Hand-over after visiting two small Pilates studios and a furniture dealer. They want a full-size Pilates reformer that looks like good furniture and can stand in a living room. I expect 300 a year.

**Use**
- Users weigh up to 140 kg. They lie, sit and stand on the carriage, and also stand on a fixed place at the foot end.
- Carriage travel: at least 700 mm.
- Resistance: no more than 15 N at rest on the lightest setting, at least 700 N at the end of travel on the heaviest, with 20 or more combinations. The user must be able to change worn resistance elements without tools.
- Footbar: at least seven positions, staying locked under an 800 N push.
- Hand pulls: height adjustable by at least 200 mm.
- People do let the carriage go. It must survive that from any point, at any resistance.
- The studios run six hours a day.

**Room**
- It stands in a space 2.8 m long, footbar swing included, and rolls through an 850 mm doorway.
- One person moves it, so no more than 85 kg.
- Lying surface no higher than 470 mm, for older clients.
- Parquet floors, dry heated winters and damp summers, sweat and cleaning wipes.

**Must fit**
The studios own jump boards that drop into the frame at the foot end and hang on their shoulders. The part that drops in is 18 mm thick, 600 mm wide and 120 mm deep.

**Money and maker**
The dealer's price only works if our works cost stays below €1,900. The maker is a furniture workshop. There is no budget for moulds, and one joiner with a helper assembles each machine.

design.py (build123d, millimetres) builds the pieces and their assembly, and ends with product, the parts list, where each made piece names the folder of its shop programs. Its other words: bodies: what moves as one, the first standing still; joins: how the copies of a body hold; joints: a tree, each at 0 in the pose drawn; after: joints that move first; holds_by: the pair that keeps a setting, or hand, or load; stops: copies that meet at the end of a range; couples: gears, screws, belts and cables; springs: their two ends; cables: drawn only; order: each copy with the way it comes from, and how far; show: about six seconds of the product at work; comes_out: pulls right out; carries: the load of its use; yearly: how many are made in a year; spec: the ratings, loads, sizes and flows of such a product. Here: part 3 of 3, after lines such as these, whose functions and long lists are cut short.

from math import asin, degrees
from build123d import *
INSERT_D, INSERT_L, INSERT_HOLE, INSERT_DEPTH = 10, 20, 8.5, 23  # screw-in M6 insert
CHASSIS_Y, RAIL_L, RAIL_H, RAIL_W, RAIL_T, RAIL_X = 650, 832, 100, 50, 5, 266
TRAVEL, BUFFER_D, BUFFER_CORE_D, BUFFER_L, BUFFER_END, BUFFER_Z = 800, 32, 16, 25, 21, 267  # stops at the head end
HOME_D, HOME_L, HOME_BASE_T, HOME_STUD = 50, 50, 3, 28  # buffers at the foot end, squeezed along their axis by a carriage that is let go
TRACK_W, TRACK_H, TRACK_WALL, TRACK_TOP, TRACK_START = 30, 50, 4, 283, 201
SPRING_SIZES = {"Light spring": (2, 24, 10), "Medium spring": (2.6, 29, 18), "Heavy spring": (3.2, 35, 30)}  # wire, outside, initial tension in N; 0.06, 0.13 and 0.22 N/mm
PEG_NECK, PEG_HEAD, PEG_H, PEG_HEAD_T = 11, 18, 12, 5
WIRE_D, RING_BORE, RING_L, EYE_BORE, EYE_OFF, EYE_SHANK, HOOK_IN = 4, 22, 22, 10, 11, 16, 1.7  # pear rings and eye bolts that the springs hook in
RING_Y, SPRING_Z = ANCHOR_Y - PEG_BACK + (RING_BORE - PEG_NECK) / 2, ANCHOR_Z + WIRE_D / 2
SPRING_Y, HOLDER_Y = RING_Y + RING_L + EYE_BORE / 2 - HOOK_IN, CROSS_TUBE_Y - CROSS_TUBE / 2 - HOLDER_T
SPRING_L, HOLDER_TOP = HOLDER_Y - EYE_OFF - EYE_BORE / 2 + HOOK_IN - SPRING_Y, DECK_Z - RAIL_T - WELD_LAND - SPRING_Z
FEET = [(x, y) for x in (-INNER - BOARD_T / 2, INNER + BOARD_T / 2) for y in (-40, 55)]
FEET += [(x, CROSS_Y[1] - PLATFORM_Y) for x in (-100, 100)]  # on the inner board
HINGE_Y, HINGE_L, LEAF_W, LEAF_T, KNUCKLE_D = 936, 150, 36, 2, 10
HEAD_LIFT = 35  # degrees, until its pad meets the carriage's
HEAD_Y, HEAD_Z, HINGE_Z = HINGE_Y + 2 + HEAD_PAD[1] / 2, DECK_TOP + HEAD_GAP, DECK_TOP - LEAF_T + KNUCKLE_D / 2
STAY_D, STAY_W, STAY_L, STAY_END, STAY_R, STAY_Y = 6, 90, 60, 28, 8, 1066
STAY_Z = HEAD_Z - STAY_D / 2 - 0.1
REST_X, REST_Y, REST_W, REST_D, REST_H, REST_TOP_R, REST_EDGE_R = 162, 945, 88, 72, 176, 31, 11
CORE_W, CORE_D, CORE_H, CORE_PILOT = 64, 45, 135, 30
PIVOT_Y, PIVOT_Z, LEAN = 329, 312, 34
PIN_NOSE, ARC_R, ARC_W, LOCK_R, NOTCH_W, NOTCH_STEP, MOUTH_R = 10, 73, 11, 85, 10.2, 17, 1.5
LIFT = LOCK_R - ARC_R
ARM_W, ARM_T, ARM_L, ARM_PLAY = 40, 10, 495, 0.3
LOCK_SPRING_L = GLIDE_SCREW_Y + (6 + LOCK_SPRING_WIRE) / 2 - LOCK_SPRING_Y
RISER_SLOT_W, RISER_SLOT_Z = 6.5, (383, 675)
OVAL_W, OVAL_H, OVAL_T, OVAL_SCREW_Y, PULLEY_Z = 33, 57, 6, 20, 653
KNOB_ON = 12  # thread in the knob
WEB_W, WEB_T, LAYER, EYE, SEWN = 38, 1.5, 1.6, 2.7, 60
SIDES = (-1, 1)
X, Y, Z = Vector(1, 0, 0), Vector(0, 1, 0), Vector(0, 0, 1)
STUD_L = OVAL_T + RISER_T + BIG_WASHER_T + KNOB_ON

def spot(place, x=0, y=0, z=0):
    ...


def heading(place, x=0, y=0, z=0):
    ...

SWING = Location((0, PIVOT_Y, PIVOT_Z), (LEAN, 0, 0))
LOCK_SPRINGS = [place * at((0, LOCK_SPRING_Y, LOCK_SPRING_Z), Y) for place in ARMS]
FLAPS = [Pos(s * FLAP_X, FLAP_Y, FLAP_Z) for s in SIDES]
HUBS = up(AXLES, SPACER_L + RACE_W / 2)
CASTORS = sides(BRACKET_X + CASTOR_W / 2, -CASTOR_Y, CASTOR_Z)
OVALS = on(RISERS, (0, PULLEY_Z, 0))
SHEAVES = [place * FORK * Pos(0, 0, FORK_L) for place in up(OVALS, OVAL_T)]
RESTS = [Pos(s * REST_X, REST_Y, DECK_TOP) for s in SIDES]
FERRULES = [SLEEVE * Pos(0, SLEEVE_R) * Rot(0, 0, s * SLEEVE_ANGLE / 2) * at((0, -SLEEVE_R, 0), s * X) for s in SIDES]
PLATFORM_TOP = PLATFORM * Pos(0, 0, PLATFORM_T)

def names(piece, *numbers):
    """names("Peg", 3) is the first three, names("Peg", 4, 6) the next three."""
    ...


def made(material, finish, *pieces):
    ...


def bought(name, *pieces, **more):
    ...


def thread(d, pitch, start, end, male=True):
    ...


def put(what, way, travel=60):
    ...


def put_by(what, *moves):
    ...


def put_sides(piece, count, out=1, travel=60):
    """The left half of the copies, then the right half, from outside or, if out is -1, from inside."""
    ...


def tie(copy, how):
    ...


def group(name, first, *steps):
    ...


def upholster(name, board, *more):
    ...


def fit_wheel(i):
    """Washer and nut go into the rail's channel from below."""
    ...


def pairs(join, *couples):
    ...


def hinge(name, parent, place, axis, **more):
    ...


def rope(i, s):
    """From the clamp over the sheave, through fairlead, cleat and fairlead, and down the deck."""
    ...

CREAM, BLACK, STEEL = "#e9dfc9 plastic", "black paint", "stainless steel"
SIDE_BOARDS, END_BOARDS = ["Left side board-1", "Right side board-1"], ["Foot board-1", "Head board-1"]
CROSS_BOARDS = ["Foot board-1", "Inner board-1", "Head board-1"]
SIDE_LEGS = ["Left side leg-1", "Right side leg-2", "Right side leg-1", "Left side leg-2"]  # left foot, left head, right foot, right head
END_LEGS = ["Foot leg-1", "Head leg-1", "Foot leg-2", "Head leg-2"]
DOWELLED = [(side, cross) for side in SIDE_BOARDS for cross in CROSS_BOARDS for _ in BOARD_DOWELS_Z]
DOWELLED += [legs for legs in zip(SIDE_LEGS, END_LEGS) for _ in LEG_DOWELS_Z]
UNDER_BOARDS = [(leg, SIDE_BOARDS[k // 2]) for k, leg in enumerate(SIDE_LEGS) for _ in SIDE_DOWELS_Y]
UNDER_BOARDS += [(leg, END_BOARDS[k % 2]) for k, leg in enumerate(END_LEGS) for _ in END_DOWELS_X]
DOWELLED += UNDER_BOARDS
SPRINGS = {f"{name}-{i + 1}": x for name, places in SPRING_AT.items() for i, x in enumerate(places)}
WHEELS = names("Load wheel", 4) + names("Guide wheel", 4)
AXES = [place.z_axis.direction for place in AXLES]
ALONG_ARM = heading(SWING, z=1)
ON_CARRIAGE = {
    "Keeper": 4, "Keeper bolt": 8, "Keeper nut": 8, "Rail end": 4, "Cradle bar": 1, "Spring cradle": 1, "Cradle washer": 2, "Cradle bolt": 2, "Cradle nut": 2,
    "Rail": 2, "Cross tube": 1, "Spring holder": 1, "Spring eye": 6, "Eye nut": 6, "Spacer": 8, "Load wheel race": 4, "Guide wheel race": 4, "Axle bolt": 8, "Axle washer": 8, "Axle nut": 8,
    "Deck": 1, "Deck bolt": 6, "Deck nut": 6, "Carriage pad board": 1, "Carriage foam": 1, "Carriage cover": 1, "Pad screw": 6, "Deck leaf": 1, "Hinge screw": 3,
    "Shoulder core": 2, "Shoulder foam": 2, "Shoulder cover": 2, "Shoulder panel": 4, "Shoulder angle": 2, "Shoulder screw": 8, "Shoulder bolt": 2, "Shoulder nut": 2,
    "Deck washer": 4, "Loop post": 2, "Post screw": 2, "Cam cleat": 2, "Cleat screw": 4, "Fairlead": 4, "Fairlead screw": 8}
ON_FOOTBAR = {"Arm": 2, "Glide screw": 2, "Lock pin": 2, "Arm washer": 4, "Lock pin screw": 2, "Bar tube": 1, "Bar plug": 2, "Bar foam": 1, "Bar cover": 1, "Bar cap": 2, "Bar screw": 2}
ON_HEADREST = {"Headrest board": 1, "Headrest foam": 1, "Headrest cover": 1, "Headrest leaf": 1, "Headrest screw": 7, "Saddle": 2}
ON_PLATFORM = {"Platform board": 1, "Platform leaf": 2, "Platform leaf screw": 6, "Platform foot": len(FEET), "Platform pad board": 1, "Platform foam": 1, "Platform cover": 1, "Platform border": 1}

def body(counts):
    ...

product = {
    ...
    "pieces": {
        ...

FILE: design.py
        **made("spring steel", "nickel", *SPRING_SIZES, "Lock spring"),
        **bought("beech dowel 10x50", "Dowel", material="beech", finish="beech"),
        **bought("screw-in insert for wood M6x20", "Insert", material="steel", finish="zinc steel", threads=[thread(INSERT_D, -2.5, 0, -INSERT_L), thread(6, 1, 0, -INSERT_L, False)]),
        **bought("coach screw DIN 571 6x30", "Anchor screw", material="steel", finish="zinc steel", threads=[thread(6, -2.6, -5, -30)]),
        **bought("rubber buffer 50x50, 55 Shore, stud M10x28", "Home buffer", material="rubber", finish="black rubber"),
        **bought("rubber buffer 50x50, 55 Shore, stud M10x28", "Home stud", material="steel", finish="zinc steel", threads=[thread(10, 1.5, 0, -HOME_STUD)]),
        **bought("rubber bush 32x25 on a steel core, 10 bore", "Buffer", material="rubber", finish="black rubber"),
        **bought("rubber bush 32x25 on a steel core, 10 bore", "Buffer core", material="steel", finish="zinc steel"),
        **bought("star knob 36 with M6 bush", "Pulley knob", material="PA6", finish="black plastic", threads=[thread(6, 1, 0, 18, False)]),
        **bought("polyurethane wheel 72x24 with two 608 bearings", "Load wheel", material="PA6", finish="black plastic"),
        **bought("polyurethane wheel 72x24 with two 608 bearings", "Load wheel race", material="steel", finish="steel"),

        **bought("polyurethane wheel 64x24 with two 608 bearings", "Guide wheel", material="PA6", finish="black plastic"),
        **bought("polyurethane wheel 64x24 with two 608 bearings", "Guide wheel race", material="steel", finish="steel"),
        **bought("rubber-tyred wheel 64x24 with ball bearings, 6 bore", "Transport wheel", material="PA6", finish="black rubber"),
        **bought("rubber-tyred wheel 64x24 with ball bearings, 6 bore", "Transport wheel race", material="steel", finish="steel"),
        **bought("swivel pulley block 44 for 8 mm rope, stud M6", "Pulley block", material="stainless steel", finish=STEEL, threads=[thread(6, 1, 0, -STUD_L)]),
        **bought("swivel pulley block 44 for 8 mm rope, stud M6", "Sheave", material="acetal", finish="black plastic"),
        **bought("butt hinge 150x72, reverse assembled", "Deck leaf", "Headrest leaf", material="stainless steel", finish=STEEL),
        **bought("loose-pin butt hinge 100x76x3, unswaged", "Frame leaf", "Platform leaf", "Hinge pin", material="steel", finish=BLACK),
        **bought("grooved pin with neck DIN 1469 5x10", "Spring pin", material="stainless steel", finish=STEEL),
        **bought("spacer sleeve 6.4x12x5", "Strap bush", material="stainless steel", finish=STEEL),
        **bought("eyelet 12.5 with washer", "Eyelet", material="stainless steel", finish=STEEL, set=True),
        **bought("saddle clip for 6 mm rod", "Saddle", material="steel", finish="zinc steel"),
        **bought("cam cleat for 8 mm rope, 38 centres", "Cam cleat", material="PA6", finish="black plastic"),
        **bought("fairlead for 8 mm rope, 38 centres", "Fairlead", material="stainless steel", finish=BLACK),
        **bought("snap hook with clamp for 8 mm rope", "Rope clamp", material="PA6", finish="black plastic"),
        **bought("snap hook with clamp for 8 mm rope", "Snap hook", material="stainless steel", finish=STEEL),
        **bought("braided nylon cord 8 mm", "Strap cord", material="fabric", finish="black fabric"),
        **bought("welded pear ring 4x22x38", "Spring ring", material="steel", finish="nickel"),
        **bought("eye bolt M6x16, eye 10", "Spring eye", material="steel", finish="zinc steel", threads=[thread(6, 1, 0, -EYE_SHANK)]),
        **bought("triangle ring for 38 mm webbing", "Loop ring", material="stainless steel", finish=STEEL),
        **bought("low delta ring for 38 mm webbing", "Strap ring", material="stainless steel", finish=STEEL),
        **bought("mudguard washer 6.6x24x2", "Riser washer", "Pulley washer", material="stainless steel", finish=STEEL),
        **bought("wide washer 6.4x18x1.6", "Bracket washer", "Riser screw washer", "Plate washer", "Cradle washer", material="steel", finish="blackened steel"),
        **bought("wide washer 8.4x24x2", "Deck washer", material="steel", finish="blackened steel"),
        **bought("ISO4762 M10x45", "Buffer screw"), **bought("ISO7380 M6x25", "Cradle bolt"), **bought("ISO7380 M6x20", "Keeper bolt"),
        **bought("FOOT 25x14", "Platform foot"), **bought("ISO2338 12x30", "Plate pin"), **bought("NYLON M14", "Nylon washer"),
        **bought("WOOD 4x16", "Headrest screw", "Hinge screw"), **bought("WOOD 4x25", "Pad screw"), **bought("WOOD 5x20", "Fairlead screw", "Platform leaf screw"),
        **bought("WOOD 5x30", "Track screw", "Frame leaf screw"), **bought("WOOD 5x35", "Cleat screw", "Shoulder screw"),
        **bought("ISO7380 M4x12", "Guide screw", finish=STEEL), **bought("ISO7380 M6x10", "Lock pin screw", finish=STEEL), **bought("ISO7380 M6x40", "Transport axle", finish=STEEL),
        **bought("ISO7380 M6x45", "Bracket bolt", finish=STEEL), **bought("ISO7380 M6x50", "Riser screw", "Riser bolt", finish=STEEL), **bought("ISO7380 M6x70", "Strap screw", finish=STEEL),
        **bought("ISO7380 M8x40", "Post screw", "Shoulder bolt"), **bought("ISO7380 M8x50", "Axle bolt"), **bought("ISO4762 M6x16", "Glide screw", finish=STEEL), **bought("ISO10642 M6x35", "Deck bolt"),
        **bought("ISO10642 M6x35", "Plate screw", finish=STEEL), **bought("ISO10642 M6x25", "Peg screw", finish=STEEL), **bought("ISO10642 M10x40", "Bar screw", finish=STEEL),
        **bought("ISO7040 M6", "Bracket nut", "Transport axle nut", "Deck nut", "Eye nut", "Peg nut", "Plate nut", "Cradle nut", "Keeper nut"), **bought("ISO7040 M8", "Axle nut", "Shoulder nut"), **bought("ISO7040 M10", "Pivot nut"),
        **bought("ISO7089 M6", "Arm washer", "Packing washer"), **bought("ISO7089 M8", "Axle washer"), **bought("ISO7089 M10", "Pivot washer"),
    },
    "bodies": {
        # the limp foot strap swings on its bushes
        "frame": SIDE_BOARDS, "carriage": body(ON_CARRIAGE), "glides": body({"Glide": 2, "Spring pin": 2}),
        "footbar": body(ON_FOOTBAR), "headrest": body(ON_HEADREST), "stay": ["Headrest stay-1"],
        "platform": body(ON_PLATFORM) + names("Pad screw", 7, 10),
        **{copy.lower(): [copy] for copy in WHEELS + names("Transport wheel", 2) + names("Sheave", 2)},
        **{f"loop {i}": [f"{piece}-{i}" for piece in ("Hand loop", "Loop tab", "Loop ring", "Snap hook", "Rope clamp")] for i in (1, 2)},
        **{f"pulley {i}": [f"Oval plate-{i}", f"Pulley block-{i}", *names("Guide screw", 2 * i - 1, 2 * i)] for i in (1, 2)},
        **{f"knob {i}": [f"Pulley knob-{i}", f"Pulley washer-{i}"] for i in (1, 2)},
    },
    "joins": [
        *[[f"Dowel-{i + 1}", wood, "glue"] for i, woods in enumerate(DOWELLED) for wood in woods],
        *[[*woods, "glue"] for woods in dict.fromkeys(DOWELLED) if woods not in UNDER_BOARDS],  # legs are glued at their dowels only, so that they can swell
        *[[f"Sole-{k + 1}", leg, "glue"] for legs in (SIDE_LEGS, END_LEGS) for k, leg in enumerate(legs)],
        # screwed in with thread locker, as is every machine screw that has no lock nut
        *pairs("glue", ("Pulley block", "Oval plate"), ("Home stud", "Home plate")),
        ["Fascia-1", "Foot board-1", "glue"],
        *[[foot, "Platform board-1", "glue"] for foot in names("Platform foot", len(FEET))],
        *[[copy, board, "glue"] for i, board in enumerate(SIDE_BOARDS) for copy in (f"Pivot bush-{i + 1}", *names("Plate pin", 4 * i + 1, 4 * i + 4))],  # epoxy
        *pairs("press", ("Spring pin", "Glide")), *pairs("crimp", ("Eyelet", "Foot strap")),
        # TIG and MIG fillets, made in a jig before coating; the plugs' welds are dressed flush, and no bead is drawn
        *[[cheek, "Anchor-1", "weld"] for cheek in names("Anchor cheek", 2)], *[[plug, "Bar tube-1", "weld"] for plug in names("Bar plug", 2)],
        *[[rail, tube, "weld"] for rail in names("Rail", 2) for tube in ("Cradle bar-1", "Cross tube-1")], ["Spring holder-1", "Cross tube-1", "weld"],
        *pairs("weld", ("Home plate", "Anchor cheek")), *[[plate, "Anchor-1", "weld"] for plate in names("Home plate", 2)],
        *[[f"Rail end-{i}", f"Rail-{(i + 1) // 2}", "weld"] for i in (1, 2, 3, 4)],
        # covers are stapled under their boards and cores as well as glued
        *[[f"{layer}-1", f"{board}-1", "glue"] for board, *layers in (("Carriage pad board", "Carriage foam", "Carriage cover"), ("Headrest board", "Headrest foam", "Headrest cover"),
                                                                     ("Platform pad board", "Platform foam", "Platform border")) for layer in layers],
        ["Platform cover-1", "Platform border-1", "sew"], *[[f"Shoulder panel-{i}", f"Shoulder cover-{(i + 1) // 2}", "sew"] for i in (1, 2, 3, 4)],
        ["Bar foam-1", "Bar tube-1", "glue"], ["Bar cover-1", "Bar foam-1", "glue"],
        *pairs("glue", ("Shoulder foam", "Shoulder core"), ("Shoulder cover", "Shoulder core")),
        *[[ferrule, "Sleeve-1", "glue"] for ferrule in names("Ferrule", 2)],
        *[[ring, "Anchor-1", "rests"] for ring in names("Spring ring", 6)],  # each is drawn under its peg's head by its spring
        *pairs("linked", ("Snap hook", "Loop ring")), *pairs("sew", ("Loop tab", "Hand loop")),
        *pairs("tie", ("Loop tab", "Loop ring"), ("Foot strap", "Strap ring")),  # webbing folded round the ring's bar and sewn shut
        *[["Strap cord-1", ring, "tie"] for ring in names("Strap ring", 2)],
    ],
    "joints": [
        {"name": "carriage", "type": "slide", "on": "frame", "moves": "carriage", "at": [0, CHASSIS_Y, TRACK_TOP], "axis": [0, 1, 0], "range": [0, TRAVEL]},
        {"name": "swing", "type": "hinge", "on": "frame", "moves": "glides", "at": spot(SWING), "axis": [1, 0, 0], "range": [-75 - LEAN, 90 - LEAN],
         "after": {"lift": LIFT}, "holds_by": ["Lock pin-1", "Index plate-1"]},
        {"name": "lift", "type": "slide", "on": "glides", "moves": "footbar", "at": spot(SWING), "axis": ALONG_ARM, "range": [0, LIFT]},
        # raised, the headrest rests on its stay, whose foot stands in one of the deck's two grooves; only the flat setting has its stop listed
        hinge("headrest", "carriage", Pos(0, HINGE_Y, HINGE_Z), X, range=[0, HEAD_LIFT]),
        hinge("stay", "headrest", Pos(0, STAY_Y, STAY_Z), X, range=[0, 177], after={"headrest": HEAD_LIFT}, holds_by="hand"),
        # the loops are limp webbing, parked over the shoulder rests; lifted off, they go wherever hands and ropes take them
        *[{"name": f"loop {i}", "type": "slide", "on": "carriage", "moves": f"loop {i}", "at": spot(RESTS[i - 1], 0, REST_D / 2, WEB_W / 2), "axis": [0, 0, 1],
           "range": [0, REST_H], "comes_out": True} for i in (1, 2)],
        hinge("platform", "frame", FLAPS[0], X, range=[0, 90]),  # flipped up, it lays the pegs open and stands past its centre
        *[hinge(wheel.lower(), "carriage", hub, axis) for wheel, hub, axis in zip(WHEELS, HUBS, AXES)],
        *[hinge(f"transport wheel-{i}", "frame", CASTORS[i - 1], X) for i in (1, 2)],
        *[{"name": f"pulley {i}", "type": "slide", "on": "frame", "moves": f"pulley {i}", "at": spot(OVALS[i - 1]), "axis": [0, 0, 1],
           "range": [RISER_SLOT_Z[0] + OVAL_SCREW_Y + 2 - PULLEY_Z, 0], "after": {f"knob {i}": 360}, "holds_by": [f"Oval plate-{i}", f"Riser-{i}"]} for i in (1, 2)],
        *[{"name": f"knob {i}", "type": "screw", "on": f"pulley {i}", "moves": f"knob {i}", "at": spot(OVALS[i - 1]), "axis": [0, 1, 0], "pitch": 1,
           "range": [0, 360 * KNOB_ON], "comes_out": True} for i in (1, 2)],
        *[hinge(f"sheave-{i}", f"pulley {i}", SHEAVES[i - 1], X) for i in (1, 2)],  # the blocks also swivel after the rope, and the cleats' cams swing
    ],
    "stops": [
        {"joint": "carriage", "at": 0, "between": ["Rail end-1", "Home buffer-1"]}, {"joint": "carriage", "at": TRAVEL, "between": ["Rail end-2", "Buffer-1"]},
        {"joint": "platform", "at": 0, "between": ["Platform foot-1", SIDE_BOARDS[0]]}, {"joint": "platform", "at": 90, "between": ["Platform board-1", "Fascia-1"]},
        {"joint": "headrest", "at": 0, "between": ["Saddle-1", "Deck-1"]},
    ],
    # a guide wheel is turned too, while it touches its track, and a sheave by its rope
    "couples": [{"follows": f"load wheel-{i}", "drive": "carriage", "between": [f"Load wheel-{i}", f"Track-{(i + 1) // 2}"], "friction": True} for i in (1, 2, 3, 4)],
    "springs": [
        # all six are hooked to the lowest row; in use any ring goes on a higher row, or hangs free with its spring in the cradle
        *[{"copy": copy, "from": ["frame", [x, SPRING_Y, SPRING_Z]], "to": ["carriage", [x, SPRING_Y + SPRING_L, SPRING_Z]]} for copy, x in SPRINGS.items()],
        *[{"copy": f"Lock spring-{i + 1}", "from": ["glides", spot(place)], "to": ["footbar", spot(place, z=LOCK_SPRING_L)]} for i, place in enumerate(LOCK_SPRINGS)],
    ],
    "cables": [rope(0, -1), rope(1, 1)],  # a pull on a loop draws the carriage half as far, and the cleats set the ropes' length
    "order": [
        {"put": SIDE_BOARDS[:1]}, put(names("Dowel", 9), X), put(CROSS_BOARDS, X), put(names("Dowel", 10, 18), X), put(SIDE_BOARDS[1], X),
        put(names("Dowel", 27, 42), -Z),
        *[group(f"leg {k}", SIDE_LEGS[k], put(names("Dowel", 19 + 2 * k, 20 + 2 * k), way), put(END_LEGS[k], way), put(f"Sole-{k + 1}", -Z)) for k, way in enumerate((X, X, -X, -X))],
        *[put(f"@leg {k}", -Z) for k in range(4)],
        put(names("Insert", 2), -Y), put("Fascia-1", -Y), *put_sides("Pivot bush", 2, -1), *put_sides("Plate pin", 8),
        put(names("Frame leaf", 2), Z), put(names("Frame leaf screw", 6), Z),
        group("anchor", "Anchor-1", *put_sides("Anchor cheek", 2), put(names("Home plate", 2), Y), put(names("Peg", 18), Z), put(names("Peg screw", 18), Z), put(names("Peg nut", 18), -Z)),
        put("@anchor", Z, 140), put(names("Packing washer", 8)[::2], -Z), put(names("Packing washer", 8)[1::2], Z),
        put_by(names("Anchor screw", 4), 35 * X, 200 * Y), put_by(names("Anchor screw", 5, 8), -35 * X, 200 * Y),
        *[put([f"Home stud-{i}", f"Home buffer-{i}"], Y) for i in (1, 2)],
        *[group(f"track {i}", f"Track-{i}", put(f"Nut block-{i}", Y), put([f"Buffer-{i}", f"Buffer core-{i}"], -s * X), put(f"Buffer screw-{i}", -s * X)) for i, s in zip((1, 2), SIDES)],
        put("@track 1", X), put("@track 2", -X), *put_sides("Track screw", 16, -1),
        put(names("Wheel bracket", 2), -Y), put(names("Bracket bolt", 4), -Y), put(names("Bracket washer", 4), Y), put(names("Bracket nut", 4), Y),
        *[put([f"Transport wheel-{i}", f"Transport wheel race-{i}"], s * X) for i, s in zip((1, 2), SIDES)],
        *put_sides("Transport axle", 2), *put_sides("Transport axle nut", 2, -1),
        *put_sides("Index plate", 2), *put_sides("Plate screw", 4), *put_sides("Plate washer", 4, -1), *put_sides("Plate nut", 4, -1),
        group("bar", "Bar tube-1", *put_sides("Bar plug", 2), put("Bar foam-1", X, 700), put("Bar cover-1", X, 700)),
        *[group(f"glide {i}", f"Glide-{i}", put(f"Spring pin-{i}", s * X), put(f"Lock spring-{i}", s * X)) for i, s in zip((1, 2), SIDES)],
        *[group(f"arm {i}", f"Arm-{i}", put(f"Lock pin-{i}", -s * X), put(names("Arm washer", 2 * i - 1, 2 * i), s * X),
                put([f"Lock pin screw-{i}", f"Glide screw-{i}"], s * X), put(f"@glide {i}", -s * X)) for i, s in zip((1, 2), SIDES)],
        put("@arm 1", -X), put("@arm 2", X), *put_sides("Nylon washer", 2), *put_sides("Pivot", 2, 1, 80),
        *put_sides("Pivot washer", 2, -1), *put_sides("Pivot nut", 2, -1),
        put("@bar", Z), put(names("Bar cap", 2), Z), *put_sides("Bar screw", 2),
        upholster("Carriage", "Carriage pad board-1"),
        upholster("Headrest", "Headrest board-1", put(["Deck leaf-1", "Headrest leaf-1"], -Z), put("Headrest stay-1", -Z), put(names("Saddle", 2), -Z), put(names("Headrest screw", 7), -Z)),
        *[group(f"rest cover {i}", f"Shoulder cover-{i}", put(f"Shoulder panel-{2 * i - 1}", -X), put(f"Shoulder panel-{2 * i}", X)) for i in (1, 2)],
        *[group(f"rest {i}", f"Shoulder core-{i}", put(f"Shoulder foam-{i}", Z, REST_H), put(f"@rest cover {i}", Z, REST_H),
                put(f"Shoulder angle-{i}", Y), put(names("Shoulder screw", 4 * i - 3, 4 * i), Y)) for i in (1, 2)],
        group("carriage", "Cross tube-1", put("Spring holder-1", -Y), put("Rail-1", -X), put("Cradle bar-1", X), put("Rail-2", X),
              put(names("Rail end", 4)[::2], -Y), put(names("Rail end", 4)[1::2], Y),
              put("Spring cradle-1", Y), put(names("Cradle washer", 2), Y), put(names("Cradle bolt", 2), Y), put(names("Cradle nut", 2), -Y),
              put(names("Spring eye", 6), -Y), put(names("Eye nut", 6), Y),
              *[step for i in range(1, 9) for step in fit_wheel(i)],  # the guide wheels are set to a gauge of the tracks' span
              put("Deck-1", Z), put(names("Deck bolt", 6), Z),
              put_by(names("Deck nut", 3), -25 * Z, 60 * X, -150 * Z), put_by(names("Deck nut", 4, 6), -25 * Z, -60 * X, -150 * Z),
              put("@Headrest", Z), put(names("Hinge screw", 3), Z), put("@Carriage", Z), put(names("Pad screw", 6), -Z),
              put("@rest 1", Z), put("@rest 2", Z), put(names("Shoulder bolt", 2) + names("Loop post", 2), Z), put(names("Deck washer", 4), -Z), put(names("Shoulder nut", 2) + names("Post screw", 2), -Z),
              put(names("Cam cleat", 2) + names("Fairlead", 4), Z), put(names("Cleat screw", 4) + names("Fairlead screw", 8), Z)),
        put("@carriage", Z, 170),
        put(names("Keeper", 4), -Z), put(names("Keeper bolt", 8), -Z),  # undone again before the carriage lifts off
        put_by(names("Keeper nut", 4), 15 * Z, 60 * X, -150 * Z), put_by(names("Keeper nut", 5, 8), 15 * Z, -60 * X, -150 * Z),

        put(list(SPRINGS), -Z),  # each comes with its ring, is threaded through its slot in the cradle, hooked into its eye, and stretched to its peg
        put_by(names("Spring ring", 6), -(RING_BORE - PEG_NECK) / 2 * Y + 2 * Y, 110 * Z),
        group("platform cover", "Platform border-1", put("Platform cover-1", Z)), group("Platform", "Platform pad board-1", put("Platform foam-1", Z), put("@platform cover", Z)),
        group("platform", "Platform board-1", put("@Platform", Z), put(names("Pad screw", 7, 10), -Z),
              put(names("Platform foot", len(FEET)) + names("Platform leaf", 2), -Z), put(names("Platform leaf screw", 6), -Z)),
        put("@platform", Z), *put_sides("Hinge pin", 2, 1, 110),
        *[group(f"riser {i}", f"Riser-{i}", put(names("Insert", 3 * i, 3 * i + 2), -Y)) for i in (1, 2)], put("@riser 1", Y), put("@riser 2", Y),
        put(names("Riser washer", 2) + names("Riser screw washer", 4), -Y), put(names("Riser screw", 4) + names("Riser bolt", 2), -Y),
        put(names("Oval plate", 2), -Y), put(names("Guide screw", 4), -Y), *[put([f"Pulley block-{i}", f"Sheave-{i}"], -Y) for i in (1, 2)],
        put(names("Pulley washer", 2), Y), put(names("Pulley knob", 2), Y),
        *[group(f"loop {i}", [f"Loop ring-{i}", f"Snap hook-{i}", f"Rope clamp-{i}"], tie(f"Loop tab-{i}", "threaded"), put(f"Hand loop-{i}", -Y)) for i in (1, 2)],
        put("@loop 1", Z, 200), put("@loop 2", Z, 200),
        put(names("Strap washer", 2), -Y), put(names("Strap disc", 2), -Y), put(names("Strap bush", 2), -Y),
        *[group(f"strap {i}", f"Strap ring-{i}", tie(f"Foot strap-{i}", "threaded"), put(f"Eyelet-{i}", -Y)) for i in (1, 2)], put("@strap 1", -Y), put("@strap 2", -Y),
        put(names("Strap disc", 3, 4), -Y), put(names("Strap screw", 2), -Y, 80),
        group("sleeve", "Sleeve-1", *[put(f"Ferrule-{i + 1}", heading(place, z=1)) for i, place in enumerate(FERRULES)]), put("@sleeve", -Y),
        tie("Strap cord-1", "tied"),  # last, the ropes are reeved through pulleys, fairleads and cleats
    ],
    "show": [
        {"move": {"carriage": 480}, "seconds": 1.3}, {"move": {"carriage": 0}, "seconds": 1.2},
        {"move": {"lift": LIFT}, "seconds": 0.3}, {"move": {"swing": -NOTCH_STEP}, "seconds": 0.4}, {"move": {"lift": 0}, "seconds": 0.2},
        {"move": {"platform": 90}, "seconds": 0.6}, {"move": {"platform": 0}, "seconds": 0.6},
        {"move": {"carriage": 480}, "seconds": 1.1}, {"move": {"carriage": 0}, "seconds": 1},
    ],
    "carries": [{"on": ["Carriage cover-1"], "newtons": 1570}],
    "spec": {
        "grams": 77300,
        "work": [{"drive": "carriage", "by": "foot", "out": "carriage", "travel": TRAVEL}],
        "loads": [{"on": "Bar tube-1", "newtons": 900, "way": [0, -1, 0], "at": spot(SWING, z=ARM_L)},
                  {"on": "Shoulder core-1", "newtons": 450, "way": [0, 1, 0], "at": spot(RESTS[0], 0, REST_D - CORE_D, REST_H / 2)},
                  {"on": "Platform board-1", "newtons": 1570, "way": [0, 0, -1], "at": spot(PLATFORM_TOP)},
                  {"on": "Pulley block-1", "newtons": 450, "way": [0, -1, 0], "at": spot(SHEAVES[0])}],
    },
}
